We build steel handling equipment and sell it from a catalogue to machine shops and small assembly lines.
Customers who move heavy housings by hand keep asking for a pneumatic balancing manipulator: air carries the weight and the operator guides the part.

1. Payload 80 kg at 0.6 MPa. Each station has a G1/2 air point, 0.6 to 0.8 MPa and 900 l/min, and no electricity.
2. The parts are often oily. Each has a straight rim 60 to 95 mm across and 25 to 50 mm high, standing out at least 12 mm on both sides. Customers must be able to fit other grippers later.
3. The rim's underside must reach any height from 0.2 to 1.4 m, at least 2.4 m from the centre of the base, all the way round. Parts are pushed sideways into machines and must not swing or tilt.
4. Full load rises at 0.25 m/s. Balance error over the lift: no more than 50 N at the hand.
5. When parked, it stays put against a 100 N sideways push at the gripper.
6. Failed air, a burst hose or a lost part must not let the arm drop or shoot up, and the part stays gripped. Gripping and releasing take both hands (ISO 13851). The operator reaches the controls from the floor at every working height.
7. Duty: 1.2 million full-load lifts, each with up to a quarter turn.
8. It stands on a 200 mm concrete floor, as there is no roof steel to hang from. Base no more than 600 mm across; complete machine under 450 kg.
9. We plan 150 a year at a works cost of no more than €9,000 each. We are a fabricator with a small machine shop. Our laser stops at 20 mm steel, and there is no budget for casting patterns or moulds.

## Design

**What 80 kg becomes at the end of the arm**

The boom is 1,520 mm long. The elbow lies 180 mm beyond it, the wrist another 1,050 mm, and I take the load's centre at 342 mm past the wrist. That reaches 3,092 mm with the boom level and 2,736 mm with it 40° up. The payload alone tips the column with 785 N × 3.09 m = 2.4 kN m. The arm adds about as much, so I design for 5.0 kN m. This moment turns with the arm.

**Why a rigid arm, and why air holds it up**

A rope balancer is cheaper, but a part on a rope swings when it is pushed sideways into a machine. A counterweight fails on mass: the loaded boom asks about 3.05 kN m, which needs 310 kg even on a 1 m tail. It also can't shed 80 kg when the part is released. An air cylinder can, by changing pressure.

A single boom would tilt the gripper by 60° over the lift. Two parallel links, 200 mm apart, keep the elbow and wrist axes upright. They take the forearm's moment as push and pull, or as twist when it points to one side, so the cylinder feels only weight.

**Sizing and placing the balance cylinder**

The cylinder pulls on a 270 mm tail: 3,050 N m / 0.27 m = 11.3 kN. A 160 mm bore with a 40 mm rod has 18,850 mm² on its rod side and would need 0.60 MPa. I count on only 0.5 MPa after the regulator. A 200 mm bore has 30,159 mm² and needs 0.38 MPa; at 0.5 MPa it gives 4.07 kN m.

Its lower pin decides the balance error. Directly under the tail, 270 mm behind the slew axis, the lever divided by the cosine of the boom angle runs from 251 to 272 mm. That is ±4% of 2.0 kN, or 80 N. At 215 mm behind the axis it runs from 266 to 274 mm, or ±30 N.

**Links and forearm**

The upper link is a 90 × 4 mm square tube. At the end of its tail plates it carries 2.75 kN m / 36 cm³ = 76 MPa, plus 8 MPa of pull. At each end the links turn on their pins in two cylindrical roller bearings.

The forearm is 80 × 5 mm tube, which carries 1.6 kN m / 32.9 cm³ = 49 MPa. Its corner is made of two mitres, each with a plate between the tube ends to keep the walls from folding.

**A pedestal for a moment that goes round**

Over a quarter turn, a point on the pedestal can see 1.41 times the bending stress as its range. A 152 mm tube with a 5 mm wall has 61 MPa and an 86 MPa range. At weld class 71 that gives 1.1 million lifts, which is too few. An 8 mm wall has 40 MPa and a 57 MPa range, or 3.8 million lifts. The top weld goes right through and its toe is ground.

The slew spindle runs in two taper roller bearings with centres 200 mm apart, so each takes about 5.0 / 0.2 = 25 kN. The base is 20 mm plate, 500 mm across, on eight M16 anchors.

**Parking brakes and the lift damper**

Each upright axis has a disc and a floating caliper, and the slew has two calipers on its disc. Each caliper is applied by springs with 2,500 N and released by air. With friction of 0.4, its two pads give 2 × 0.4 × 2,500 N times their radius:

- slew: 2 × 346 = 692 N m at 173 mm, against 317 N m for a 100 N push at the clamp's outer end; one caliper would need a friction of 0.37, two hold down to 0.19
- elbow: 190 N m, against 147
- wrist: 136 N m, against 42

All four calipers are alike, which saves cost.

The lift has a hydraulic brake cylinder. Its fuses shut at 45 mm/s, which is 0.36 to 0.45 m/s at the boom's tip, and its spring-shut valve locks the parked lift. It holds 20 kN on a lever of at least 154 mm, so 3.07 kN m at the bottom of the lift, where the load asks 2.87. That 7% is too little if the cylinder leaks with a part in the air: before release, the relief must be set higher, and the damper, its rod ends and mounts worked out for it.

**Holding an oily rim**

A 63 mm clamp cylinder gives 3,117 mm² × 0.6 MPa = 1,870 N. On oily rubber with friction of 0.1, two pads would hold 374 N, less than half the weight. So the rim rests on two steel ledges that stand 10 mm beyond the pads, and the pads only steady the part. The ledges open to 109 mm and the pads close to 49 mm. A check valve at the cylinder keeps the grip without air. The whole fixture bolts under a 100 mm tool flange with six M8 screws, so it can be exchanged. A new one must carry the wrist's caliper as well.

**Air logic and hoses**

All logic is pneumatic. Clamp and Release each need the Enable button at the same time. Load works only while a plunger in the fixed jaw and a pressure valve both report a grip. A lock valve and a speed fuse sit at the balance cylinder's port.

Supply air passes a rotary union and the hollow slew spindle, so the slew has no end. The control tubes run in a conduit inside the lower link and hang in a loop at the elbow. A second set of buttons and a handle sit low on the fixture for high lifts.

**Made from plate, tube and bar**

At 150 a year with no patterns, the structure is laser-cut plate up to 20 mm, sawn tube and turned bosses, welded together. Bearing and pin bores are finished after welding. The four link bosses are identical. Cylinders, valves, bearings and the jaw's rail are bought.

**Assembly and service**

The head and slew bearings go together on the bench and bolt to the pedestal with eight M12. The links are pinned on next, then the bracket, the cylinder, the buffered rod that limits the lift, and the damper. The forearm hangs from the elbow, and the fixture follows. Cabinet and hoses come last, then the two balance pressures are set. A plugged hand hole in the head's column reaches the supply fitting. Worn pads are taken up by removing a 1.5 mm shim.

**Check against the brief**

1. 80 kg at 0.6 MPa: met, 4.07 kN m against 3.05.
2. Rim and other grippers: met. The jaws take 60 to 95 mm between their 49 and 109 mm, the 60 mm high pads cover a 50 mm rim, and the 10 mm ledges fit under its 12 mm. Other shapes need their own fingers.
3. Rim heights and reach: met, 115 to 1,612 mm, and at least 2,709 mm out with a 95 mm rim. The links keep the part upright; sag under load is to be tested.
4. Speed: met on air flow, as 0.25 m/s draws about 390 of the 900 l/min. Balance: 30 N from geometry; friction is to be tested.
5. Parking push: missed while the discs lie open to oil. Dry, at a friction of 0.4, all three axes hold. That friction is a guess, so the brakes are to be tested, with an oily disc too. Oil can cut it to about 0.1, which leaves 173 N m at the slew against 317, 48 at the elbow against 147, and 34 at the wrist against 42: before any machine is sold, the discs need covers against oil. It has still to be worked out how these close round both faces and let the calipers sweep past, with only 16 mm between the slew disc and the cabinet.
6. Failures: missed until the damper's relief is set higher and the fixture senses the part's weight, and then to be tested. Button spacing is met, at least 260 mm edge to edge. Low buttons: met, up to 1.75 m with the rim at 1.4 m.
7. Duty: met at the pedestal's top weld. The other welds and the lower link's conduit slots, an estimated 112 MPa with the forearm to one side, are to be tested.
8. Base: met, 500 mm. Floor: the worst anchor pulls 4 × 5.0 kN m / (8 × 0.44 m) = 5.7 kN, to be checked against the anchor's data. Mass: estimated at 376 kg without the hoses, against 450, to be weighed.
9. Cost: not costed, so €9,000 isn't shown; parts and hours must be priced before release. Welded plate and tube, one caliper design and hand guiding serve it.

Besides the open brake discs and the damper's relief there are two weak spots, and I accept only the first. Regular half turns at full load cut the pedestal weld's life to about 1.4 million. During release, air pressure can't tell whether the part or the fixture is resting on something, so the operator must watch. That won't stop a part from falling: before the first delivery, the fixture must get a device that senses the part's own weight and keeps the jaws shut until it is off the fingers. How it feels the weight on the ledges and blocks the opening air has still to be worked out. None of these changes is in the model yet: it still has the damper and mounts for the lower relief setting and uncovered brake discs, and it lacks the device that senses the part's weight.

design.py (build123d, millimetres) builds the pieces and their assembly, and ends with product, the parts list, where each made piece names the folder of its shop programs. Its other words: bodies: what moves as one, the first standing still; joins: how the copies of a body hold; joints: a tree, each at 0 in the pose drawn; stops: copies that meet at the end of a range; loops: pins that close a linkage; springs: their two ends; cables: drawn only; order: each copy with the way it comes from, and how far; show: about six seconds of the product at work; stands: false if it is held, hung or bolted down; mounted: what a wall, door or bench holds; carries: the load of its use; yearly: how many are made in a year; spec: the ratings, loads, sizes and flows of such a product; drives: what moves each axis; tools: tool points with their payload. Part 1 of 6:

FILE: design.py
"""Column-mounted pneumatic balancing manipulator with a cranked forearm and a clamp fixture, 80 kg at 0.6 MPa."""

import math
from collections import namedtuple

from build123d import *


DIP = 12.8  # the boom below level
ELBOW_ANGLE = 68  # the forearm from the boom
TOOL_ANGLE = -108  # the fixture from the forearm
BOOM_DOWN, BOOM_UP = 20, 40  # 1500 of lift, and the fingers stay off the floor
ELBOW_LEFT, ELBOW_RIGHT = 135, 150  # less on the cabinet's side, so that the clamp passes its door

# Threads: pitch, tap drill, clearance hole, depth
PITCH = {4: 0.7, 5: 0.8, 6: 1, 8: 1.25, 10: 1.5, 12: 1.75, 16: 2}
CORE = {4: 3.3, 5: 4.2, 6: 5, 8: 6.8, 10: 8.5, 12: 10.2, 16: 14}
CLEAR = {4: 4.5, 5: 5.5, 6: 6.6, 8: 9, 10: 11, 12: 13.5, 16: 18}
TAP_DEPTH = {4: 12, 5: 10, 6: 12, 8: 18, 10: 24, 16: 34}  # blind, in steel
G18, G14, G12, G34 = (9.73, 0.907), (13.16, 1.337), (20.955, 1.814), (26.44, 1.814)  # ISO 228 pipe threads: diameter, pitch
WELD_GAP = 0.4  # on the diameter, where a round piece is welded into a plate
RIVET_NUTS = {5: (7, 10, 1, 12.3, 5.5), 6: (9, 13, 1.5, 13.7, 6.5)}  # hole, head, head's height, depth as set, thread
LEAD = 1  # lead-in chamfers

# Pedestal
BASE_D, BASE_T, BASE_HOLE = 500, 20, 120
ANCHOR_PCD, ANCHOR_COUNT, JACK_COUNT = 440, 8, 4  # all M16
PEDESTAL_D, PEDESTAL_WALL, FLANGE_Z = 152, 8, 1300  # 41 MPa at full reach, and the moment turns round the tube with the slew
GUSSETS, GUSSET_H, GUSSET_W, GUSSET_T = 6, 350, 125, 6
FLANGE_D, FLANGE_T, FLANGE_PCD, FLANGE_BOLTS = 220, 19, 188, 8  # both flanges are faced after welding
SPIGOT_SEAT, SPIGOT_D = 124, 123.9
INLET_Z, INLET_THREAD = 120, (24, 1.5)

# The three upright swivels. z = 0 is the sealed end of the housing, which lies below it. Insides
Swivel = namedtuple("Swivel", "bore od width cup span housing waist seal seal_w nut nut_h pitch pcd screw")
SLEW = Swivel(65, 100, 23, 17.5, 223, 140, 90, 80, 10, 85, 15, 2, 120, 8)  # ISO 355 bearings 32013
ELBOW = Swivel(55, 90, 23, 17.5, 130, 120, 80, 70, 10, 75, 14, 2, 105, 6)  # ISO 355 bearings 32011
WRIST = Swivel(40, 68, 19, 14.5, 125, 100, 60, 52, 8, 58, 11, 1.5, 84, 6)  # ISO 355 bearings 32008
SEAL_ROOM, NUT_ROOM = 12, 7
SLIP, PRESSED = 0.02, 0.04  # g6 pins and journals, P7 seats: each swivel's load turns with its spindle, so the cups are tight and the cones slide
KEY_D, KEY_ANGLES = 8, (15, 195)  # holes through which a key reaches the locking screw of a swivel's nut
CONE_SPACER_WALL, CONE_SPACER_PLAY = 3, 0.2  # the nut clamps both cones on a spacer, which is faced to give their preload
THREAD_RELIEF, CENTRE_DEPTH = 5, 4
DISC_SCREWS, CAP_SCREWS, CAP_T, ELBOW_CAP_T = 6, 3, 3, 5
SLEW_TOP, SLEW_CAP_PCD = 1510, 112
SPINDLE_FLANGE_D, SPINDLE_FLANGE_T, SPINDLE_PCD, SPINDLE_SCREWS = 135, 16, 104, 8
SPINDLE_PILOT, SPINDLE_PILOT_H, SPINDLE_BORE = 50, 6, 19.25
PORT_DEPTH, RISER_H = 16, 80
UNION_D, UNION_AF = 40, 36
SLEW_NIPPLE, WRIST_NIPPLE, GREASE_DEPTH = 110, 50, 30  # from the sealed end
ELBOW_NIPPLE = 41  # from the cap's middle

# Brakes. z = 0 is the face on which the disc is screwed, x runs outward from the pad's middle. Pads, shoes, guide pins, springs and screws
DISC_T, SLEW_DISC, ELBOW_DISC, WRIST_DISC = 4.6, 380, 224, 170  # ground on both sides
PAD_D, PAD_T, PAD_INSET, PAD_GAP = 30, 4.8, 17, 1  # the caliper floats, and each pad stands so far off the disc
CALIPER_H, CALIPER_TOP, CALIPER_W, CALIPER_IN, CALIPER_OUT, CALIPER_R = 40, 38, 124, -38, 50, 6  # the fork lies at CALIPER_H
SPINE_X, JAW_Z, CALIPER_THREAD = 22, 12, 18
ANVIL_W, ANVIL_T, ANVIL_IN = 64, 10, -16
SHIM_T = 1.5  # taken out when the fixed pad has worn by a millimetre
ANVIL_SCREWS = [(35, -17), (35, 17)]
GUIDES, GUIDE_D, GUIDE_PLAY, GUIDE_HEAD, GUIDE_HEAD_T = [(0, -50), (0, 50)], 16, 0.08, 20, 4
SPRINGS, SPRING_D, SPRING_WIRE, SPRING_COILS, SPRING_FREE, SPRING_L = [(-20, -50), (20, 50)], 10, 1.2, 5, 20, 16  # 25 N each; they lift the fixed pad off
FORK_GAP, FORK_END, PRONGS_W, ELBOW_PRONGS_W = 78, 32, 124, 132
SHOE_PLAY, SHOE_STUD = 0.1, 14
SLEW_CALIPER_ANGLES = (-30, -90)  # one caliper would hold the parking push only with a friction over 0.37
COMPACT_E, COMPACT_TG, COMPACT_DEAD, COMPACT_WH, COMPACT_PORT = 75.5, 56.5, 49, 8, 8.2  # ISO 21287, bore 63
BRAKE_ROOM, BRAKE_FORCE = 25, 2500  # the length that a brake cylinder's stroke, second piston and disc springs add, and the springs' force in N
CLAMP_STROKE = 80

# Head
FLOOR_Z, FLOOR_T, FLOOR_R, FLOOR_TAIL, FLOOR_W = SLEW_TOP + CALIPER_H, 20, 76, 260, 140
COLUMN_D, COLUMN_WALL = 133, 6
TOP_Z, TOP_T, TOP_L, TOP_W, TOP_HOLE = 2105, 20, 176, 170, 40
HOSE_Z, HOSE_ANGLE = 1925, 215
ACCESS_L, ACCESS_W, ACCESS_Z, ACCESS_ANGLE = 100, 50, 1650, 15  # a plugged hand hole, for the supply hose's collar
RIB_W, RIB_H, RIB_ANGLES = 42, 80, (40, 140, 220, 320)
PIVOT_Z, LINK_GAP = 2590, 200
FORK_W = 120  # between the uprights, and between the cheeks
UPRIGHT_T, UPRIGHT_FOOT, UPRIGHT_NECK, UPRIGHT_R = 12, 160, 124, 55
KEEPER_W, KEEPER_T = 52, 8
LUG_X, LUG_Z, LUG_T, LUG_R, LUG_TOP = -215, 1621, 15, 34, 1700  # from here the cylinder keeps the balance within 30 N over the lift
LUG_BOSS_D, LUG_BOSS_L, LUG_BUSH_OD, LUG_BUSH_L = 48, 89.6, 34, 30
CARRIER_T, CARRIER_W, CARRIER_TOP, STRUT_W = 10, 70, 2005, 36
STRUT_FOOT, STRUT_TIP = (80, 1602), (245, 1868)
CABINET_STUDS = [(0, 1625), (0, 1980), (130, 1682), (234, 1850)]  # x, z

# Boom
LINK_L, TAIL = 1520, 270
UPPER_TUBE, UPPER_WALL, LOWER_TUBE, LOWER_WALL = 90, 4, 80, 4
BOSS_D, BOSS_L, BOSS_RECESS = 90, 116, 3
PIN_D, PIN_SHORT = 35, 2  # the end screws clamp the inner rings between the plates
ROLLER_OD, ROLLER_W, ROLLER_RACE, ROLLER_RIB, ROLLER_L = 72, 17, 44, 48, 10  # ISO 15 cylindrical roller bearing NJ 207 E, C0 48 kN
CLIP_T, CLIP_GROOVE, CLIP_GROOVE_W = 2.5, 75, 2.65  # DIN 472 72 x 2.5
SPACER_D, SPACER_BORE, SPACER_COLLAR, SPACER_COLLAR_W = 44, 36, 71, 6  # the collar keeps a sleeve in line until its pin is in
SHIELD_HUB, SHIELD_T, SHIELD_GAP = 45, 2, 0.4
PIN_CAP_D, PIN_CAP_T = 42, 8
TAIL_T, TAIL_R, TAIL_ROOT, TAIL_LAP = 10, 42, 56, 150
CONDUIT_SLOTS, SLOT_L, SLOT_W = (500, 1230), 50, 34  # kept short, as the link is twisted when the forearm stands to one side
SLOT_SLOPE = 1.2  # of the conduit as it passes a slot
LINK_CLIPS, CLIP_Y, CLIP_REACH = (520, 950, 1380), -12, 18

# Balance cylinder, ISO 15552 with MP2 clevis and ISO 8139 eye
CYL_BORE, CYL_ROD, CYL_DEAD, CYL_CAP, CYL_E, CYL_TG = 200, 40, 180, 50, 220, 175
CYL_STROKE, CYL_STOP_TUBE = 290, 20  # the piston bottoms 10 past the top of the lift and 14 past its foot, and spares the limiter the cylinder's force
CYL_COLLAR, CYL_COLLAR_H, CYL_WH, CYL_THREAD, CYL_AM = 75, 70, 95, (36, 2), 72
CLEVIS_FL, CLEVIS_T, CLEVIS_GAP, CLEVIS_W, CLEVIS_R, CLEVIS_PIN = 60, 25, 90, 170, 31, 30
EYE_L, EYE_D, EYE_W, EYE_NUT = 125, 80, 43, 16
SUPPLY, SUPPLY_MOST = 0.6, 0.8  # MPa
LIFT_PRESSURE = 0.5  # MPa that the main regulator gives from the least that the supply monitor allows
FLOOR_VALVE_Z, FLOOR_VALVE = 434, (36, 34, 40)  # beside the piston's magnet while the lower buffer gives; its depth, width and length

# Lift limiter
LIMIT_ARM, LIMIT_X, LIMIT_Y = 165, 135, -55
LIMIT_BOSS_D = 30
BLOCK_L, BLOCK_W, BLOCK_H, BLOCK_BORE, BLOCK_PLAY = 36, 44, 30, 16.2, 0.2
PRONG_W, PRONG_END, TRUNNION_D = 19.6, 22, 10
BUFFER_D, BUFFER_H = 40, 40
ROD_END_L, ROD_END_W, ROD_END_IN = 64, 21, 24
LIMIT_ROD_D, LIMIT_ROD_L, LIMIT_THREADS, LIMIT_CHAMFER = 16, 430, (125, 50), 1.5

# Lift damper, a hydraulic brake cylinder behind the limiter: it checks a runaway and locks the parked lift
DAMPER_BORE, DAMPER_ROD, DAMPER_D, DAMPER_STROKE = 40, 20, 55, 210  # the lift takes 190 of the stroke
DAMPER_BASE, DAMPER_PISTON, DAMPER_GLAND, DAMPER_NECK, DAMPER_PROUD = 30, 30, 40, 75, 8  # the neck is from a pin to the shoulder behind its rod end
DAMPER_VALVE = (26, 36, 60)
DAMPER_TOP, DAMPER_X, DAMPER_Z = (180, -65), 120, 1790  # its pin on the lower link, and the one on the column
DAMPER_PLATE_T, DAMPER_EYE_R, DAMPER_HOLE, DAMPER_LAP, DAMPER_ROOT = 15, 24, 16.5, (120, 56), 140

# End bracket, from its upper pin
CHEEK_T, CHEEK_R, NOSE_X, NOSE_Z, BRACKET_Z = 8, 48, 285, -130, -248
SOLE_X, SOLE_T, WEB_T, WEB_X, WEB_TOP = 50, 8, 5, 56, 5
ELBOW_X, ELBOW_Z = 180, -275
COVER_W, COVER_L, COVER_T, COVER_X, COVER_SCREWS, COVER_CLIP = 142, 300, 2, 158, (70, 260), 165

# Forearm, from the top of its head plate
ARM_TUBE, ARM_WALL, ARM_PLATE_T, ARM_SPIGOT = 80, 5, 15, 60
KNEE, CRANK, CRANK_ANGLE = 450, 295, 45
KNEE_PLATE, KNEE_T, KNEE_VENT = (95, 88), 8, 20  # stiffens each mitre
FOREARM_L = 1050
WRIST_Z = -795
BOX_Z, MOUNT_T = -265, 8
VALVE_MOUNT, VALVE_STUDS = (170, 120), [(x, y) for x in (-70, 70) for y in (-45, 45)]
ARM_CLIPS, VENT, VENT_X = (450, 750), 6, 600
STOP_D, STOP_H, STOP_STUD = 25, 20, 18  # the wrist's buffers
PEG_D, PEG_STUB, TONGUE_W, TONGUE_R = 32, 17.5, 110, 32  # the elbow's stop: a peg on a tongue of the head plate, whose buffer meets the cheeks
BUMPER_D, BUMPER_BORE, BUMPER_H = 63, 17, 40  # ISO 10069-1

# Fixture, from the sealed end of the wrist
HUB_D, HUB_H, HUB_GAP, HUB_PCD, HUB_SCREWS = 100, 70, 5, 76, 6
DOWEL, DOWEL_SEAT, DOWEL_L, DOWEL_DEPTH = 6, 5.98, 24, 15
SHAFT_FLANGE_D, SHAFT_FLANGE_T, SHAFT_PILOT_H = 100, 15, 10  # the tool flange; any fixture is bolted on under it
POST, POST_WALL, POST_X, POST_TOP, POST_FOOT = 60, 3, 160, 530, -595
POST_CLIPS, BRACE_W, BRACE_H, RIB_T = (-90, -230), 55, 80, 8
FORK_T, SHELF_L, SHELF_W, SHELF_SCREWS = 10, 58, 58, [(x, y) for x in (-17, 5) for y in (-17, 17)]
SHELF_T, SHELF_ROOT = 12, 8  # after welding the shelf is faced to the fork's thickness, parallel to the hub's face, but for a strip at its root
FORK_SHIM_T, FORK_SEAT_L = 3, 48  # the shim is picked from sheet of 0.5 to 6 so that both pads stand clear of the disc
BUTTON_Z, BUTTON_MOUNT, BUTTON_STUDS = 258, (110, 180), [(x, y) for x in (-42, 42) for y in (-75, 75)]
BUTTONS, BUTTON_HOLE = [(-40, 60), (40, 60), (40, 0), (40, -60)], 22.5  # IEC 60947 22 mm operators
HANDLE_D, HANDLE_WALL, HANDLE_H, HANDLE_OUT, HANDLE_R, HANDLE_Z, HANDLE_Y = 25, 2, 210, 90, 50, -15, 58
BAR_L, BAR_W, BAR_T = 150, 36, 8
# A third handle and a second set of buttons behind the post's foot, the buttons under 2000 high at the top of the lift
LOW_HANDLE_Z, LOW_PLATE, LOW_PLATE_T, LOW_PLATE_X, LOW_PLATE_Z = -355, 100, 5, 17, -535
LOW_BUTTONS = [(x, y) for x in (23, -23) for y in (-25, 25)]
SLEEVE_IN, SLEEVE_OUT_Z = (0, -30), -445  # their tubes go down inside the post, from the button box's back
# Across the post from each set of buttons, an enable button 260 or more from its Clamp and Release, edge to edge (ISO 13851), and a mushroom stop
STOP_PLATE, STOP_PLATE_Z, STOP_KEYS = (185, 60), 140, [(160, 0), (65, 0)]
SIDE_SLEEVE_AT, SIDE_SLEEVE_L = (-55, -118), 60  # in the button box's back, for the upper plate's tubes

# Clamp, from the underside of its beam under the post
BEAM_W, BEAM_T, BEAM_BACK, BEAM_FRONT = 70, 20, -160, 230
BEAM_RIB_L, BEAM_RIB_H = 110, 60
CLAMP_Z, CYLINDER_X, END_T, END_H = -115, -142, 12, 153
CLAMP_GUSSET, CLAMP_GUSSET_Y, COUPLER_D, COUPLER_L = (60, 70), 24, 30, 30  # the carriage stops 17 from the rear gussets and 51 from the front ones
RAIL_SEAT, RAIL_Z = (220, 30, 8), 1  # length, width and corner, and depth; milled after welding
RAIL_X, RAIL_L, RAIL_W, RAIL_H, RAIL_PITCH, RAIL_SINK = 30, 200, 23, 22, 60, 9  # size 25 guide
CARRIAGE_X, CARRIAGE_L, CARRIAGE_W, CARRIAGE_H = -13, 104, 48, 40
CARRIAGE_SCREWS = [(x, y) for x in (-25, 25) for y in (-17.5, 17.5)]
SLIDE_T, SLIDE_BACK, SLIDE_LEG, SLIDE_R = 18, -35, 20, 6.5
FINGER_W, FINGER_T, FINGER_UP, FINGER_DOWN = 50, 20, 35, 170
FINGER_SPAN, FINGER_NECK, FINGER_SHOULDER, FINGER_CROTCH, FINGER_R = 200, 30, 50, 118, 8  # two legs, against a part that hangs off centre
FINGER_SINK, FINGER_SINK_D, ROD_SCREW_ROOM = 9, 14, 18  # every screw head lies under the face
FINGER_SCREWS = [(x, y) for x in (-14, 14) for y in (-24, 24)]
GRIP_TOP, GRIP_L, GRIP_T, GRIP_SEAT, GRIP_LEAD = 55, 60, 8, 2, 30  # pad and ledge lie in one groove, right across the finger; its tip is a lead-in, in degrees
LEDGE_H, LEDGE_T, LEDGE_LAND = 30, 20, 12  # flat bar; it stands 10 beyond the pad and goes under the part's rim
LEDGE_SCREWS, LEDGE_SCREW_DROP = (-88, -64, 64, 88), 8
PART_AT, PART_THREAD, PART_PROUD, PART_TRAVEL = (0, -98), (18, 1.5), 2, 8  # the part valve in the fixed finger; its plunger bottoms 6 under the pad's face
THROTTLE_AT = (130, -23)

# Sheet boxes: x across the back, y up, z toward the lid
SHEET, BEND_R, LIP, LID_INSET, CLINCH_HOLE = 1.5, 1.5, 22, 12, 6.4
Case = namedtuple("Case", "w h d lid_rows")
CABINET, VALVE_BOX, BUTTON_BOX = Case(350, 566, 210, (-250, 0, 250)), Case(330, 266, 140, (-105, 105)), Case(160, 282, 122, (-115, 115))
CABINET_X, CABINET_Z = 105, 1815
CONDUIT, BUNDLE, SLEEVE, HOSE, PILOT, SIGNAL = 25, 22, 16, 12, 6, 4
GROMMET_WALL = 3
EXHAUSTS, EXHAUST_D = [(x, 35) for x in range(-50, 51, 20)], 8  # in each box's bottom, from its middle; they let the valves' spent air out
FEED_AT, LIFT_AT, LOCK_PILOT_AT, SIGNALS_AT = (90, 180), (200, 150), (160, 150), [(240, 140), (240, 175)]
CONDUIT_AT, CABINET_TOP_HOLE, CABINET_BOTTOM_HOLE, DAMPER_PILOT_AT = (135, 110), (5, 153), (-145, 60), (90, 50)
FILTER_AT, FILTER_SCREWS, FILTER_BODY = (185, 90), (-22, 22), (70, 44, 64)
BOX_HOLES, BOX_SIDE_HOLE = [(95, 80), (-20, 105)], (45, 60)
SPARE_HOLES = [(-150, y) for y in (-120, 0, 120)]  # plugged, in the valve box's back, for the tubes of another fixture
BUTTON_HOLE_AT, BUTTON_SIDE_HOLE = (9, 22), (10, 60)

# Valves on their panels
PANEL_T, STANDOFF = 5, 20
CABINET_PANEL, VALVE_PANEL = (296, 540), (250, 170)
Block = namedtuple("Block", "l w h screws pitch tubes")
SELECTOR = Block(140, 22, 35, 48, 24, [SIGNAL, PILOT, PILOT, PILOT, SIGNAL, SIGNAL])
LOST_LOAD = SELECTOR._replace(tubes=[SIGNAL] * 6)
STOP_VALVE = Block(112, 22, 35, 36, 24, [SIGNAL, SIGNAL, PILOT, SIGNAL, SIGNAL])
MONITOR, DELAY = [Block(64, 22, 35, 24, 20, [inlet, SIGNAL]) for inlet in (PILOT, SIGNAL)]
EMPTY_VALVE = Block(80, 22, 35, 12, 24, [SIGNAL] * 3)
LOGIC = Block(96, 22, 35, 24, 24, [SIGNAL] * 4)
DUMP_VALVE = LOGIC._replace(tubes=[PILOT, PILOT, PILOT, SIGNAL])
DAMPER_SHUTTLE = STOP_VALVE._replace(tubes=[PILOT, PILOT, PILOT, SIGNAL, SIGNAL])
BRAKE_VALVE = THROTTLE = STOP_VALVE._replace(tubes=[PILOT, SIGNAL, PILOT, PILOT, PILOT])
CLAMP_VALVE = STOP_VALVE._replace(tubes=[SIGNAL, PILOT, PILOT, PILOT, SIGNAL])
MANIFOLD, BOX_MANIFOLD = Block(144, 25, 25, 66, 20, [HOSE, PILOT, PILOT, PILOT, HOSE, HOSE]), Block(84, 25, 25, 36, 20, [HOSE, SIGNAL, PILOT])
PILOT_REGULATOR, MAIN_REGULATOR = Block(50, 40, 35, 19, 0, [PILOT]), Block(70, 70, 55, 28, 0, [HOSE])
COLLAR_H = 8
RECEIVER_AT, RECEIVER_D, RECEIVER_L = (78, -45), 102, 290
RECEIVER_FEET = [(x, y) for x in (-58, 58) for y in (-90, 90)]
PILOTS_AT, MANIFOLD_AT, MAIN_AT = [(-70, 165), (-70, 65)], (-65, -95), (-85, -175)
CABINET_BLOCKS = [
    (SELECTOR, (-62, 10)), (STOP_VALVE, (-55, -25)), (MONITOR, (-100, -60)), (DELAY, (-30, -60)), (LOST_LOAD, (50, 205)), (EMPTY_VALVE, (20, 165)),
    (DAMPER_SHUTTLE, (36, 245)),
]
BOX_BLOCKS = [
    (LOGIC, (62, 65)), (BRAKE_VALVE, (62, 22)), (CLAMP_VALVE, (62, -22)), (DUMP_VALVE, (62, -68)), (LOGIC, (-62, 65)), (LOGIC, (-62, 22)), (LOGIC, (-62, -22)),
    (BOX_MANIFOLD, (-62, -68)),
]

UP, DOWN = (Align.CENTER, Align.CENTER, Align.MIN), (Align.CENTER, Align.CENTER, Align.MAX)


def sin(degrees):
    return math.sin(math.radians(degrees))


def cos(degrees):
    return math.cos(math.radians(degrees))


def ring(diameter, count, start=0):
    """Points on a pitch circle."""
    return [(diameter / 2 * cos(start + 360 * k / count), diameter / 2 * sin(start + 360 * k / count)) for k in range(count)]


def turned(points, angle, shift=0):
    """Points moved along x by shift, then turned about the origin."""
    return [((x + shift) * cos(angle) - y * sin(angle), (x + shift) * sin(angle) + y * cos(angle)) for x, y in points]


def housing_length(s):
    return SEAL_ROOM + s.span + s.nut_h + NUT_ROOM


def pad_radius(disc):
    return disc / 2 - PAD_INSET


def cope_start(tube, wall, boss):
    """How far from a boss's axis a square tube is sawn, so that only two of its walls need a notch."""
    return math.ceil(math.sqrt(boss**2 - (tube - 2 * wall) ** 2) / 2)


def limiter_length(rise):
    """From the limiter's eye to its block, with the boom so many degrees above level."""
    return math.hypot(LIMIT_ARM * cos(rise) - LIMIT_X, PIVOT_Z - LINK_GAP + LIMIT_ARM * sin(rise) - LIMIT_Z)


# Worked out from the sizes above
ANCHORS, JACKS = ring(ANCHOR_PCD, ANCHOR_COUNT, 180 / ANCHOR_COUNT), ring(ANCHOR_PCD, JACK_COUNT, 180 / JACK_COUNT)
FLANGE_HOLES = ring(FLANGE_PCD, FLANGE_BOLTS, 180 / FLANGE_BOLTS)
SPINDLE_HOLES = ring(SPINDLE_PCD, SPINDLE_SCREWS, 180 / SPINDLE_SCREWS)
HUB_HOLES, DOWEL_AT = ring(HUB_PCD, HUB_SCREWS, 180 / HUB_SCREWS), (-HUB_PCD / 2, 0)
COMPACT_HOLES = [(x * COMPACT_TG / 2, y * COMPACT_TG / 2) for x in (-1, 1) for y in (-1, 1)]
SLEW_FORK = [point for angle in SLEW_CALIPER_ANGLES for point in turned(GUIDES, angle, pad_radius(SLEW_DISC))]
ELBOW_FORK = turned(GUIDES, 180, pad_radius(ELBOW_DISC))
WRIST_FORK = turned(GUIDES, 180, pad_radius(WRIST_DISC))
SHELF_X = POST_X - POST / 2 - SHELF_L / 2
SHELF_HOLES = turned(SHELF_SCREWS, 0, SHELF_X)
FORK_HEEL = SHELF_X - SHELF_L / 2 + FORK_SEAT_L
DAMPER_L = DAMPER_BASE + DAMPER_PISTON + DAMPER_STROKE + DAMPER_GLAND
COVER_CLIP_HOLE = (COVER_CLIP - COVER_X, CLIP_Y)
SLANT_L, MITRE = CRANK / cos(CRANK_ANGLE), CRANK_ANGLE / 2
MITRE_BACK = KNEE_T / 2 / cos(MITRE)  # a tube stops so far short of the corner
HUB_BORE, HUB_Z = WRIST.seal + 0.05, HUB_GAP + SHAFT_FLANGE_T
PEDESTAL_L = FLANGE_Z - FLANGE_T - BASE_T
COLUMN_Z = FLOOR_Z + FLOOR_T
LIMIT_Z = TOP_Z + TOP_T / 2
UPRIGHT_PINS = [(0, PIVOT_Z - TOP_Z - TOP_T - k * LINK_GAP) for k in (0, 1)]
CHEEK_PINS = [(0, 0), (0, -LINK_GAP)]
HEAD_PIN_L, BRACKET_PIN_L, TAIL_PIN_L = FORK_W + 2 * UPRIGHT_T - PIN_SHORT, FORK_W + 2 * CHEEK_T - PIN_SHORT, UPPER_TUBE + 2 * TAIL_T - PIN_SHORT
RING_L, SLEEVE_L, TAIL_SPACER_L = (FORK_W - BOSS_L) / 2 + BOSS_RECESS, BOSS_L - 2 * (BOSS_RECESS + ROLLER_W), (UPPER_TUBE - EYE_W) / 2
LIMIT_BOSS_L = 2 * (-LIMIT_Y - ROD_END_W / 2)
SLOPE = math.degrees(math.atan2(-NOSE_Z, NOSE_X) + math.asin(CHEEK_R / math.hypot(NOSE_X, NOSE_Z)))
ANVIL_Z = -PAD_GAP - PAD_T
SHOE_Z, SPINE_Z = DISC_T + PAD_GAP + PAD_T, ANVIL_Z + SHIM_T
SHOE_L = CALIPER_TOP - COMPACT_WH - SHOE_Z
CYL_FRONT = CLEVIS_FL + CYL_DEAD + CYL_STROKE + CYL_STOP_TUBE
RAIL_SCREWS = [(RAIL_X + RAIL_PITCH * (k - 1.5), 0) for k in range(4)]
LEG_X = CYLINDER_X + COMPACT_DEAD + CLAMP_STROKE + COMPACT_WH + COUPLER_L  # where the rod's coupler meets the slide
GRIP_END = GRIP_TOP + GRIP_L + LEDGE_H
LEDGE_HOLES = [(x, -GRIP_TOP - GRIP_L - LEDGE_SCREW_DROP) for x in LEDGE_SCREWS]
FINGER_TIP = FINGER_T - (FINGER_DOWN - GRIP_END) * sin(GRIP_LEAD) / cos(GRIP_LEAD)
REACH_X = FOREARM_L - CRANK  # from the lower mitre to the wrist
POST_CORNER = math.hypot(POST_X - POST / 2, POST / 2)
POST_STOP = math.degrees(math.asin((ARM_TUBE / 2 + RIVET_NUTS[6][2] + STOP_H) / POST_CORNER))
WRIST_STOP_X = round(POST_CORNER * cos(POST_STOP))
WRIST_SWING = 180 - POST_STOP - math.degrees(math.asin(POST / 2 / POST_CORNER))
PEG_ANGLE = (ELBOW_RIGHT - ELBOW_LEFT) / 2
PEG_R = (FORK_W / 2 + CHEEK_T + BUMPER_D / 2) / sin(ELBOW_LEFT + PEG_ANGLE)
PEG_AT, PEG_L = (PEG_R * cos(PEG_ANGLE), PEG_R * sin(PEG_ANGLE)), BRACKET_Z + SOLE_T - (ELBOW_Z - CALIPER_H - ARM_PLATE_T)
LOW_HANDLE_LEGS = [LOW_HANDLE_Z + side * HANDLE_H / 2 for side in (-1, 1)]
CABINET_HOLES = [(CABINET_X - x, z - CABINET_Z) for x, z in CABINET_STUDS]


def block_screws(block, *places):
    return [(x + side * block.screws, y) for x, y in places for side in (-1, 1)]


FOOT_SCREWS = [(RECEIVER_AT[0] + x, RECEIVER_AT[1] + y) for x, y in RECEIVER_FEET]
CABINET_TAPS = [
    *FOOT_SCREWS, *block_screws(PILOT_REGULATOR, *PILOTS_AT), *block_screws(MAIN_REGULATOR, MAIN_AT), *block_screws(MANIFOLD, MANIFOLD_AT),
    *[point for block, place in CABINET_BLOCKS for point in block_screws(block, place)],
]
VALVE_TAPS = [point for block, place in BOX_BLOCKS for point in block_screws(block, place)]


# Features that many pieces share


def sink(d, depth):
    """A hole from each current place into its -z."""
    Cylinder(d / 2, depth, align=DOWN, mode=Mode.SUBTRACT)


def tapped(d, depth=None):
    """A blind thread, drilled three pitches deeper."""
    depth = depth or TAP_DEPTH[d]
    sink(d, depth)
    sink(CORE[d], depth + 3 * PITCH[d])


def grease_hole():
    """Tapped for a nipple, and drilled on into the room between the bearings."""
    sink(6, TAP_DEPTH[6])
    sink(CORE[6], GREASE_DEPTH)


def holes(points, d):
    """Round holes in the current sketch."""
    with Locations(*points):
        Circle(d / 2, mode=Mode.SUBTRACT)


def pin_holes(points, thickness):
    """Through a fork's plate, with a lead-in on the side that the pin comes from."""
    with on_top(points, thickness):
        CounterSinkHole(PIN_D / 2, PIN_D / 2 + LEAD, thickness, 90)


def hand_hole(radius, z, angle):
    """An upright slot in a tube's wall; its round ends raise the stress less than a round hole would."""
    with BuildSketch(Plane(origin=(radius * cos(angle), radius * sin(angle), z), x_dir=(0, 0, 1), z_dir=(cos(angle), sin(angle), 0))) as slot:
        SlotOverall(ACCESS_L, ACCESS_W)
    return slot.sketch


def on_top(points, z):
    return Locations(*[(x, y, z) for x, y in points])


def underneath(points, z):
    return Locations(*[Pos(x, y, z) * Rot(180, 0, 0) for x, y in points])


def facing(at, way):
    """A place whose z points the given way."""
    return Location(Plane(origin=at, z_dir=way))


def half_section(points):
    """Half the section of a round piece, from (radius, z) corners."""
    with BuildSketch(Plane.XZ) as half:
        Polygon(*points, align=None)
    return half.sketch


def square_tube(size, wall, plane):
    """EN 10219 hollow section."""
    with BuildSketch(plane) as tube:
        RectangleRounded(size, size, 2 * wall)
        RectangleRounded(size - 2 * wall, size - 2 * wall, wall, mode=Mode.SUBTRACT)
    return tube.sketch


def flat_ring(outside, inside, thickness, points=(), d=0):
    with BuildPart() as plate:
        with BuildSketch():
            Circle(outside / 2)
            if inside:
                Circle(inside / 2, mode=Mode.SUBTRACT)
            if points:
                holes(points, d)
        extrude(amount=thickness)
    return plate.part


def flat_plate(length, width, thickness, corner=2, *patterns):
    """A plate about its middle; each pattern is (points, diameter)."""
    with BuildPart() as plate:
        with BuildSketch():
            RectangleRounded(length, width, corner)
            for points, d in patterns:
                holes(points, d)
        extrude(amount=thickness)
    return plate.part


def gusset(width, height, thickness, snipe=10):
    """Stands in the corner at the origin; the snipe clears the weld there."""
    with BuildPart() as plate:
        with BuildSketch():
            Polygon((snipe, 0), (width, 0), (width, 10), (10, height), (0, height), (0, snipe), align=None)
        extrude(amount=thickness)
    return plate.part


def caliper_fork(disc, angle, width=PRONGS_W):
    """Two prongs that carry a caliper, with room for its cylinder between them."""
    root, end = pad_radius(disc) - FORK_GAP / 2, pad_radius(disc) + FORK_END
    w, g = width / 2, FORK_GAP / 2
    Polygon(*turned([(0, -w), (end, -w), (end, -g), (root, -g), (root, g), (end, g), (end, w), (0, w)], angle), align=None)


# Pedestal


def make_base_plate():
    with BuildPart() as plate:
        with BuildSketch():
            Circle(BASE_D / 2)
            holes([(0, 0)], BASE_HOLE)
            holes(ANCHORS, CLEAR[16])
            holes(JACKS, 16)
        extrude(amount=BASE_T)
    return plate.part


def make_base_gusset():
    return gusset(GUSSET_W, GUSSET_H, GUSSET_T)


def make_pedestal_tube():
    with BuildPart() as tube:
        Cylinder(PEDESTAL_D / 2, PEDESTAL_L, align=UP)
        Cylinder(PEDESTAL_D / 2 - PEDESTAL_WALL, PEDESTAL_L, align=UP, mode=Mode.SUBTRACT)
        with Locations(facing((0, PEDESTAL_D / 2, INLET_Z - BASE_T), (0, 1, 0))):
            sink(INLET_THREAD[0], 20)
    return tube.part


def make_pedestal_flange():
    with BuildPart() as flange:
        add(flat_ring(FLANGE_D, SPIGOT_SEAT, FLANGE_T, FLANGE_HOLES, CLEAR[12]))
        chamfer(flange.edges().group_by(Axis.Z)[-1].filter_by(lambda e: abs(e.radius - SPIGOT_SEAT / 2) < 0.01), LEAD)
    return flange.part


# Swivels


def housing_inside(s, extra=0):
    """The two bearing seats and the waist between their shoulders, from the sealed end down."""
    r, waist, end, lead = (s.od - PRESSED - extra) / 2, s.waist / 2, -housing_length(s), LEAD + extra / 2
    first, second = -SEAL_ROOM - s.width, -SEAL_ROOM - s.span + s.width
    return [(r + lead, 0), (r, -lead), (r, first), (waist, first), (waist, second), (r, second), (r, end + lead), (r + lead, end)]


def journals(s):
    """A spindle from its thread's end up to the shoulder behind the fixed cone."""
    r, seat, cone = s.bore / 2, (s.bore - SLIP) / 2, -SEAL_ROOM - s.span
    end, root = cone - s.nut_h - 4, s.bore / 2 - 0.75 * s.pitch
    return [(root, end), (r, end + r - root), (r, cone - 2), (root, cone - 2), (root, cone - 2 + THREAD_RELIEF), (seat, cone - 2 + THREAD_RELIEF),
            (seat, cone + s.width + 2), (r - 1, cone + s.width + 4), (r - 1, -SEAL_ROOM - s.width - 4), (seat, -SEAL_ROOM - s.width - 2), (seat, -SEAL_ROOM),
            (s.seal / 2 - 0.6, -SEAL_ROOM), (s.seal / 2, -SEAL_ROOM + 1.6)]


def key_holes(s, outside):
    """Round a housing, level with the middle of its nut."""
    return [Rot(0, 0, a) * facing((outside / 2, 0, -SEAL_ROOM - s.span - s.nut_h / 2), (1, 0, 0)) for a in KEY_ANGLES]


def cone_spacer_sizes(s):
    """Outside, bore and length."""
    return s.bore + 2 * CONE_SPACER_WALL, s.bore + CONE_SPACER_PLAY, s.span - 2 * s.width


def cone_spacer(s):
    with BuildPart() as spacer:
        revolve(half_section(bush_outline(*cone_spacer_sizes(s), LEAD / 2)), Axis.Z)
    return spacer.part


def make_slew_spacer():
    return cone_spacer(SLEW)


def make_elbow_spacer():
    return cone_spacer(ELBOW)


def make_wrist_spacer():
    return cone_spacer(WRIST)


def make_slew_housing():
    r, spigot, end, seat = SLEW.housing / 2, SPIGOT_D / 2, -housing_length(SLEW), FLANGE_Z + FLANGE_T - SLEW_TOP
    with BuildPart() as housing:
        revolve(half_section([*housing_inside(SLEW), (spigot - LEAD, end), (spigot, end + LEAD), (spigot, seat), (r, seat), (r, 0)]), Axis.Z)
        with on_top(ring(SLEW.pcd, DISC_SCREWS), 0):
            tapped(SLEW.screw)
        with underneath(ring(SLEW_CAP_PCD, CAP_SCREWS), end):
            tapped(5)
        with Locations(facing((0, r, -SLEW_NIPPLE), (0, 1, 0))):
            grease_hole()
        with Locations(*key_holes(SLEW, SPIGOT_D)):
            sink(KEY_D, 20)
    return housing.part


def make_slew_flange():
    return flat_ring(FLANGE_D, SPIGOT_D + WELD_GAP, FLANGE_T, FLANGE_HOLES, CLEAR[12])


def slew_spindle_outline():
    under, pilot, flange = CALIPER_H - SPINDLE_FLANGE_T, (SPINDLE_PILOT - 0.1) / 2, SPINDLE_FLANGE_D / 2
    top = CALIPER_H + SPINDLE_PILOT_H
    return [
        *journals(SLEW), (SLEW.seal / 2, under), (flange - LEAD, under), (flange, under + LEAD), (flange, CALIPER_H), (pilot, CALIPER_H), (pilot, top - LEAD),
        (pilot - LEAD, top),
    ]


def make_slew_spindle():
    outline = slew_spindle_outline()
    end, top = outline[0][1], outline[-1][1]
    with BuildPart() as spindle:
        revolve(half_section([(SPINDLE_BORE / 2, end), *outline, (SPINDLE_BORE / 2, top)]), Axis.Z)
        with Locations((0, 0, top), Pos(0, 0, end) * Rot(180, 0, 0)):
            sink(G12[0], PORT_DEPTH)  # the air passes up the bore
        with on_top(SPINDLE_HOLES, CALIPER_H):
            sink(CLEAR[12], SPINDLE_FLANGE_T)
    return spindle.part


def make_slew_cap():
    with BuildPart() as cap:
        with BuildSketch():
            Circle(UNION_D / 2 + 0.3)
            Rectangle(UNION_AF + 0.6, 2 * UNION_D, mode=Mode.INTERSECT)  # the flats keep the union's body from turning
        window = extrude(amount=CAP_T, mode=Mode.PRIVATE)
        add(flat_ring(SPIGOT_SEAT - 1, 0, CAP_T, ring(SLEW_CAP_PCD, CAP_SCREWS), CLEAR[5]))
        add(window, mode=Mode.SUBTRACT)
    return cap.part


def make_elbow_housing():
    r, end = ELBOW.housing / 2, -housing_length(ELBOW)
    with BuildPart() as housing:
        revolve(half_section([*housing_inside(ELBOW), (r, end), (r, 0)]), Axis.Z)
        with on_top(ring(ELBOW.pcd, DISC_SCREWS), 0):
            tapped(ELBOW.screw)
        with underneath(ring(ELBOW.pcd, CAP_SCREWS, 180), end):
            tapped(5)
        with Locations(*key_holes(ELBOW, ELBOW.housing)):
            sink(KEY_D, 20)
    return housing.part


def elbow_spindle_outline():
    top = CALIPER_H + ARM_PLATE_T
    return [*journals(ELBOW), (ELBOW.seal / 2, CALIPER_H), (ARM_SPIGOT / 2, CALIPER_H), (ARM_SPIGOT / 2, top - LEAD), (ARM_SPIGOT / 2 - LEAD, top)]


def make_elbow_spindle():
    outline = elbow_spindle_outline()
    with BuildPart() as spindle:
        revolve(half_section([(SPINDLE_BORE / 2, outline[0][1]), *outline, (SPINDLE_BORE / 2, outline[-1][1])]), Axis.Z)
    return spindle.part


def make_elbow_cap():
    with BuildPart() as cap:
        with BuildSketch():
            Circle(ELBOW.housing / 2 - 1)
            holes(ring(ELBOW.pcd, CAP_SCREWS, 180), CLEAR[5])
            holes([(0, ELBOW_NIPPLE)], 6)
        extrude(amount=ELBOW_CAP_T)
    return cap.part


def make_wrist_housing():
    r, end = WRIST.housing / 2, -housing_length(WRIST)
    with BuildPart() as housing:
        revolve(half_section([*housing_inside(WRIST), (r, end), (r, 0)]), Axis.Z)
        with underneath(ring(WRIST.pcd, DISC_SCREWS), end):
            tapped(WRIST.screw)
        with Locations(facing((r, 0, -WRIST_NIPPLE), (1, 0, 0))):
            grease_hole()
        with Locations(*key_holes(WRIST, WRIST.housing)):
            sink(KEY_D, 20)
    return housing.part


def tool_shaft_outline():
    r, pilot, top = SHAFT_FLANGE_D / 2, WRIST.seal / 2, HUB_Z + SHAFT_PILOT_H
    return [*journals(WRIST), (pilot, HUB_GAP), (r - LEAD, HUB_GAP), (r, HUB_GAP + LEAD), (r, HUB_Z), (pilot, HUB_Z), (pilot, top - LEAD), (pilot - LEAD, top)]


def make_tool_shaft():
    outline = tool_shaft_outline()
    with BuildPart() as shaft:
        centre = [(0, outline[0][1] + CENTRE_DEPTH), (CENTRE_DEPTH * sin(30) / cos(30), outline[0][1])]  # for the tailstock
        revolve(half_section([*centre, *outline, (0, outline[-1][1])]), Axis.Z)
        with on_top(HUB_HOLES, HUB_Z):
            sink(8, SHAFT_FLANGE_T)
        with on_top([DOWEL_AT], HUB_Z):
            sink(DOWEL, SHAFT_FLANGE_T)
    return shaft.part


# Brakes


def brake_disc(outside, inside, s):
    return flat_ring(outside, inside, DISC_T, ring(s.pcd, DISC_SCREWS), CLEAR[s.screw])


def make_slew_disc():
    return brake_disc(SLEW_DISC, SLEW.seal + 6, SLEW)


def make_elbow_disc():
    return brake_disc(ELBOW_DISC, ELBOW.seal + 6, ELBOW)


def make_wrist_disc():
    return brake_disc(WRIST_DISC, 0, WRIST)  # it is the housing's cap too


def make_caliper_body():
    with BuildPart() as body:
        with BuildSketch(Plane.XZ):
            Polygon(
                (CALIPER_IN, JAW_Z), (SPINE_X, JAW_Z), (SPINE_X, SPINE_Z), (CALIPER_OUT, SPINE_Z), (CALIPER_OUT, CALIPER_TOP), (CALIPER_IN, CALIPER_TOP),
                align=None,
            )
        extrude(amount=CALIPER_W / 2, both=True)
        upright = body.edges().filter_by(Axis.Z).group_by(Axis.X)
        fillet(upright[0] + upright[-1], CALIPER_R)
        with Locations((0, 0, CALIPER_TOP)):
            sink(PAD_D, CALIPER_TOP)  # guides the shoe and takes the braking force
        with on_top(COMPACT_HOLES, CALIPER_TOP):
            tapped(6, CALIPER_THREAD)
        with on_top(GUIDES, CALIPER_TOP):
            sink(GUIDE_D, CALIPER_TOP)
        with on_top(SPRINGS, CALIPER_TOP):
            sink(SPRING_D + 1, CALIPER_TOP - CALIPER_H + SPRING_L)
        with underneath(ANVIL_SCREWS, SPINE_Z):
            tapped(10, CALIPER_THREAD)
    return body.part


def spine_plate(start, thickness):
    with BuildPart() as plate:
        with BuildSketch():
            with Locations(((start + CALIPER_OUT) / 2, 0)):
                RectangleRounded(CALIPER_OUT - start, ANVIL_W, 1)
            holes(ANVIL_SCREWS, CLEAR[10])
        extrude(amount=thickness)
    return plate.part


def make_caliper_anvil():
    return spine_plate(ANVIL_IN, ANVIL_T)


def make_caliper_shim():
    return spine_plate(SPINE_X, SHIM_T)


def shoe_outline():
    r, top = (PAD_D - SHOE_PLAY) / 2, SHOE_L + SHOE_STUD
    return [(3.8, top), (5, top - 1.2), (5, SHOE_L + 3), (3.8, SHOE_L + 3), (3.8, SHOE_L), (r - 0.5, SHOE_L), (r, SHOE_L - 0.5), (r, 0)]


def make_brake_shoe():
    with BuildPart() as shoe:
        revolve(half_section([(0, SHOE_L + SHOE_STUD), *shoe_outline(), (0, 0)]), Axis.Z)
    return shoe.part


def guide_outline():
    """From the end that is screwed to the fork, down to the head on which the caliper rests."""
    r, head, end = (GUIDE_D - GUIDE_PLAY) / 2, GUIDE_HEAD / 2, JAW_Z - GUIDE_HEAD_T
    return [(r - 0.4, CALIPER_H), (r, CALIPER_H - 0.4), (r, JAW_Z), (head, JAW_Z), (head, end)]


def make_guide_pin():
    outline = guide_outline()
    with BuildPart() as pin:
        revolve(half_section([(0, CALIPER_H), *outline, (0, outline[-1][1])]), Axis.Z)
        with Locations((0, 0, CALIPER_H)):
            tapped(10, CALIPER_THREAD)
    return pin.part


def make_caliper_spring():
    return flat_ring(SPRING_D, SPRING_D - 2 * SPRING_WIRE, SPRING_L)


# Head


def make_head_floor():
    with BuildPart() as floor:
        with BuildSketch():
            Circle(FLOOR_R)
            with Locations((-FLOOR_TAIL / 2, 0)):
                RectangleRounded(FLOOR_TAIL, FLOOR_W, 25)
            for angle in SLEW_CALIPER_ANGLES:
                caliper_fork(SLEW_DISC, angle)
            holes([(0, 0)], SPINDLE_PILOT)
            holes(SPINDLE_HOLES, 12)
            holes(SLEW_FORK, CLEAR[10])
        extrude(amount=FLOOR_T)
    return floor.part


def make_head_column():
    with BuildPart() as column:
        Cylinder(COLUMN_D / 2, TOP_Z - COLUMN_Z, align=UP)
        Cylinder(COLUMN_D / 2 - COLUMN_WALL, TOP_Z - COLUMN_Z, align=UP, mode=Mode.SUBTRACT)
        with Locations(facing((COLUMN_D / 2, 0, HOSE_Z - COLUMN_Z), (1, 0, 0))):
            sink(grommet_hole(HOSE), 2 * COLUMN_WALL)
        extrude(hand_hole(COLUMN_D / 2, ACCESS_Z - COLUMN_Z, ACCESS_ANGLE - HOSE_ANGLE), -20, mode=Mode.SUBTRACT)
    return column.part


def make_head_top():
    slot = BLOCK_W + 2 * BLOCK_PLAY
    with BuildPart() as top:
        with BuildSketch():
            RectangleRounded(TOP_L, TOP_W, 8)
            with Locations(((LIMIT_X + PRONG_END + 40) / 2, LIMIT_Y)):
                RectangleRounded(LIMIT_X + PRONG_END - 40, slot + 2 * PRONG_W, 5)  # the limiter's fork
            with Locations((LIMIT_X, LIMIT_Y)):
                RectangleRounded(BLOCK_L + 28, slot, 5, mode=Mode.SUBTRACT)
            holes([(0, 0)], TOP_HOLE)
        extrude(amount=TOP_T)
        with Locations(facing((LIMIT_X, LIMIT_Y, TOP_T / 2), (0, 1, 0))):
            Cylinder(TRUNNION_D / 2, slot + 2 * PRONG_W, mode=Mode.SUBTRACT)
    return top.part


def make_head_rib():
    return gusset(RIB_W, RIB_H, RIB_T)


def make_upright():
    height = UPRIGHT_PINS[0][1] + UPRIGHT_R
    with BuildPart() as upright:
        with BuildSketch() as outline:
            Polygon((-UPRIGHT_FOOT / 2, 0), (UPRIGHT_FOOT / 2, 0), (UPRIGHT_NECK / 2, height), (-UPRIGHT_NECK / 2, height), align=None)
            fillet(outline.vertices().group_by(Axis.Y)[-1], UPRIGHT_R)
        extrude(amount=UPRIGHT_T)
        pin_holes(UPRIGHT_PINS, UPRIGHT_T)
    return upright.part


def make_cylinder_lug():
    """Lug and gusset in one; x as in the head, y up from the floor plate."""
    wall, pin, top = -COLUMN_D / 2, LUG_Z - COLUMN_Z, LUG_TOP - COLUMN_Z
    with BuildPart() as lug:
        with BuildSketch():
            Polygon((LUG_X - LUG_R, 0), (wall - 10, 0), (wall, 10), (wall, top), (wall - 10, top), (wall - 44, pin), (LUG_X - LUG_R, pin), align=None)
            with Locations((LUG_X, pin)):
                Circle(LUG_R)
            holes([(LUG_X, pin)], LUG_BOSS_D + WELD_GAP)
        extrude(amount=LUG_T)
    return lug.part


def bush_outline(outside, bore, length, lead=LEAD):
    return [(bore / 2 + lead, length), (bore / 2, length - lead), (bore / 2, lead), (bore / 2 + lead, 0), (outside / 2, 0), (outside / 2, length)]


def make_lug_boss():
    with BuildPart() as boss:
        revolve(half_section(bush_outline(LUG_BOSS_D, LUG_BUSH_OD, LUG_BOSS_L)), Axis.Z)
    return boss.part


def make_cabinet_carrier():
    """A strip up the column and a strut out to the cabinet's far edge; x and y are the head's x and z."""
    (x0, z0), (x1, z1) = STRUT_FOOT, STRUT_TIP
    with BuildPart() as carrier:
        with BuildSketch():
            with Locations((0, (z0 - STRUT_W / 2 + CARRIER_TOP) / 2)):
                RectangleRounded(CARRIER_W, CARRIER_TOP - z0 + STRUT_W / 2, 5)
            with Locations((x0 / 2, z0)):
                Rectangle(x0, STRUT_W)
            SlotCenterPoint(((x0 + x1) / 2, (z0 + z1) / 2), STRUT_TIP, STRUT_W)
            holes(CABINET_STUDS, 8)
        extrude(amount=CARRIER_T)
    return carrier.part


def make_keeper_plate():
    with BuildPart() as keeper:
        with BuildSketch():
            SlotCenterToCenter(LINK_GAP, KEEPER_W, rotation=90)
            holes([(0, -LINK_GAP / 2), (0, LINK_GAP / 2)], CLEAR[10])
        extrude(amount=KEEPER_T)
    return keeper.part


# Boom


def link_tube(size, wall):
    """Along x between the two pivots, notched at both ends for the bosses."""
    start = cope_start(size, wall, BOSS_D)
    with BuildPart() as tube:
        extrude(square_tube(size, wall, Plane.YZ.offset(start)), LINK_L - 2 * start)
        with Locations(*[facing((x, 0, 0), (0, 1, 0)) for x in (0, LINK_L)]):
            Cylinder(BOSS_D / 2, size, mode=Mode.SUBTRACT)
    return tube.part


def make_upper_tube():
    with BuildPart() as tube:
        add(link_tube(UPPER_TUBE, UPPER_WALL))
        with on_top([(x, CLIP_Y) for x in LINK_CLIPS], UPPER_TUBE / 2):
            sink(RIVET_NUTS[5][0], UPPER_WALL)
    return tube.part


def make_lower_tube():
    with BuildPart() as tube:
        add(link_tube(LOWER_TUBE, LOWER_WALL))
        with Locations(facing((LIMIT_ARM, 0, 0), (0, 1, 0))):
            Cylinder((LIMIT_BOSS_D + WELD_GAP) / 2, LOWER_TUBE, mode=Mode.SUBTRACT)
        with BuildSketch(Plane.XY.offset(-LOWER_TUBE / 2)):
            with Locations(*[(x, 0) for x in CONDUIT_SLOTS]):
                SlotOverall(SLOT_L, SLOT_W)  # the conduit runs inside the link
        extrude(amount=LOWER_WALL, mode=Mode.SUBTRACT)
    return tube.part


def make_link_boss():
    groove = BOSS_RECESS + ROLLER_W + CLIP_GROOVE_W / 2
    with BuildPart() as boss:
        revolve(half_section(bush_outline(BOSS_D, ROLLER_OD - PRESSED, BOSS_L)), Axis.Z)
        with Locations((0, 0, groove), (0, 0, BOSS_L - groove)):
            Cylinder(CLIP_GROOVE / 2, CLIP_GROOVE_W, mode=Mode.SUBTRACT)
    return boss.part

def make_tail_plate():
    back, tip = -TAIL - TAIL_R, UPPER_TUBE / 2 - 15
    with BuildPart() as plate:
        with BuildSketch() as outline:
            Polygon((back, 2 - TAIL_R), (0, -TAIL_ROOT), (TAIL_LAP, -tip), (TAIL_LAP, tip), (0, TAIL_ROOT), (back, TAIL_R - 2), align=None)
            for x, radius in ((back, TAIL_R - 3), (0, 100), (TAIL_LAP, 10)):
                fillet([v for v in outline.vertices() if abs(v.X - x) < 0.01], radius)
            holes([(0, 0)], BOSS_D + WELD_GAP)
        extrude(amount=TAIL_T)
        pin_holes([(-TAIL, 0)], TAIL_T)
    return plate.part


def pivot_pin(length):
    with BuildPart() as pin:
        Cylinder((PIN_D - SLIP) / 2, length, align=UP)
        chamfer(pin.edges().filter_by(GeomType.CIRCLE), LEAD)
        with Locations((0, 0, length), Rot(180, 0, 0)):
            tapped(10)
    return pin.part


def make_head_pin():
    return pivot_pin(HEAD_PIN_L)


def make_bracket_pin():
    return pivot_pin(BRACKET_PIN_L)


def make_tail_pin():
    return pivot_pin(TAIL_PIN_L)


def make_pin_cap():
    return flat_ring(PIN_CAP_D, CLEAR[10], PIN_CAP_T)


def make_spacer_sleeve():
    with BuildPart() as sleeve:
        revolve(half_section(bush_outline(SPACER_D, SPACER_BORE, SLEEVE_L)), Axis.Z)
        with Locations((0, 0, (SLEEVE_L - SPACER_COLLAR_W) / 2)):
            add(flat_ring(SPACER_COLLAR, SPACER_D, SPACER_COLLAR_W))
    return sleeve.part


def shield_outline():
    """From the bearing's inner ring to the fork."""
    hub, rim, step = SHIELD_HUB / 2, (ROLLER_OD - SHIELD_GAP) / 2, (BOSS_RECESS - SHIELD_T) / 2
    return [(hub, 0), (hub, step), (rim, step), (rim, step + SHIELD_T), (hub + 2, step + SHIELD_T), (hub - 0.5, RING_L)]


def make_pivot_washer():
    """Its rim lies in the boss, which keeps it in line while the link goes into the fork, and keeps dirt from the rollers. Faced to suit the welded fork."""
    r = (PIN_D + SHIELD_GAP) / 2
    with BuildPart() as washer:
        revolve(half_section([*bush_outline(SHIELD_HUB, 2 * r, RING_L)[:4], *shield_outline()]), Axis.Z)
    return washer.part


def make_tail_spacer():
    return flat_ring(SPACER_D, SPACER_BORE, TAIL_SPACER_L)


# Lift limiter


def make_limiter_boss():
    with BuildPart() as boss:
        Cylinder(LIMIT_BOSS_D / 2, LIMIT_BOSS_L, align=UP)
        with Locations((0, 0, LIMIT_BOSS_L)):
            tapped(16)
    return boss.part


def make_limiter_rod():
    with BuildPart() as rod:
        Cylinder(LIMIT_ROD_D / 2, LIMIT_ROD_L, align=DOWN)  # M16 at both ends
        chamfer(rod.edges().filter_by(GeomType.CIRCLE), LIMIT_CHAMFER)
    return rod.part


def make_limiter_block():
    with BuildPart() as block:
        Box(BLOCK_L, BLOCK_W, BLOCK_H)
        Cylinder(BLOCK_BORE / 2, BLOCK_H, mode=Mode.SUBTRACT)
        with Locations(*[facing((0, side * BLOCK_W / 2, 0), (0, side, 0)) for side in (-1, 1)]):
            sink(8, BLOCK_W / 2)
    return block.part


# Lift damper


def make_damper_lug():
    """Lies on the lower link's far wall, where the end of the limiter's boss locates it; x and y are the link's x and z."""
    (x, y), (length, width), r = DAMPER_TOP, DAMPER_LAP, DAMPER_EYE_R
    left, right = LIMIT_ARM - length / 2, LIMIT_ARM + length / 2
    with BuildPart() as lug:
        with BuildSketch():
            Polygon((left, width / 2), (left, -width / 2), (x - r, y), (x + r, y), (right, -width / 2), (right, width / 2), align=None)
            with Locations(DAMPER_TOP):
                Circle(r)
            holes([(LIMIT_ARM, 0)], LIMIT_BOSS_D + WELD_GAP)
            holes([DAMPER_TOP], DAMPER_HOLE)
        extrude(amount=DAMPER_PLATE_T)
    return lug.part


def make_damper_foot():
    """Stands out from the column; x as in the head, y up from the damper's pin."""
    wall, r = COLUMN_D / 2, DAMPER_EYE_R
    half = [(wall, DAMPER_ROOT / 2), (wall + 10, DAMPER_ROOT / 2), (DAMPER_X, r)]
    with BuildPart() as foot:
        with BuildSketch():
            Polygon(*[(x, -y) for x, y in half], *half[::-1], align=None)
            with Locations((DAMPER_X, 0)):
                Circle(r)
            holes([(DAMPER_X, 0)], DAMPER_HOLE)
        extrude(amount=DAMPER_PLATE_T)
    return foot.part


# End bracket


def cover_screws():
    """On a cheek's sloping edge."""
    return turned([(x, CHEEK_R) for x in COVER_SCREWS], -SLOPE)


def make_bracket_cheek():
    apex, step = CHEEK_R * (1 + sin(SLOPE)) / cos(SLOPE), BRACKET_Z + SOLE_T
    with BuildPart() as cheek:
        with BuildSketch() as outline:
            Polygon((-CHEEK_R, apex), (-CHEEK_R, BRACKET_Z), (SOLE_X, BRACKET_Z), (SOLE_X, step), (NOSE_X, step), (NOSE_X, NOSE_Z), align=None)
            fillet(outline.vertices().sort_by(Axis.Y)[-1], CHEEK_R)
            fillet(outline.vertices().group_by(Axis.Y)[0].sort_by(Axis.X)[0], 20)
        extrude(amount=CHEEK_T)
        pin_holes(CHEEK_PINS, CHEEK_T)
        with Locations(*[facing((x, y, CHEEK_T / 2), (sin(SLOPE), cos(SLOPE), 0)) for x, y in cover_screws()]):
            tapped(4)
    return cheek.part


def make_bracket_sole():
    with BuildPart() as sole:
        with BuildSketch():
            with Locations(((SOLE_X + NOSE_X) / 2, 0)):
                Rectangle(NOSE_X - SOLE_X, FORK_W + 2 * CHEEK_T)
            holes([(ELBOW_X, 0)], ELBOW.housing + WELD_GAP)
        extrude(amount=SOLE_T)
    return sole.part


def make_bracket_web():
    return flat_plate(WEB_TOP - BRACKET_Z - SOLE_T, FORK_W, WEB_T, 1)
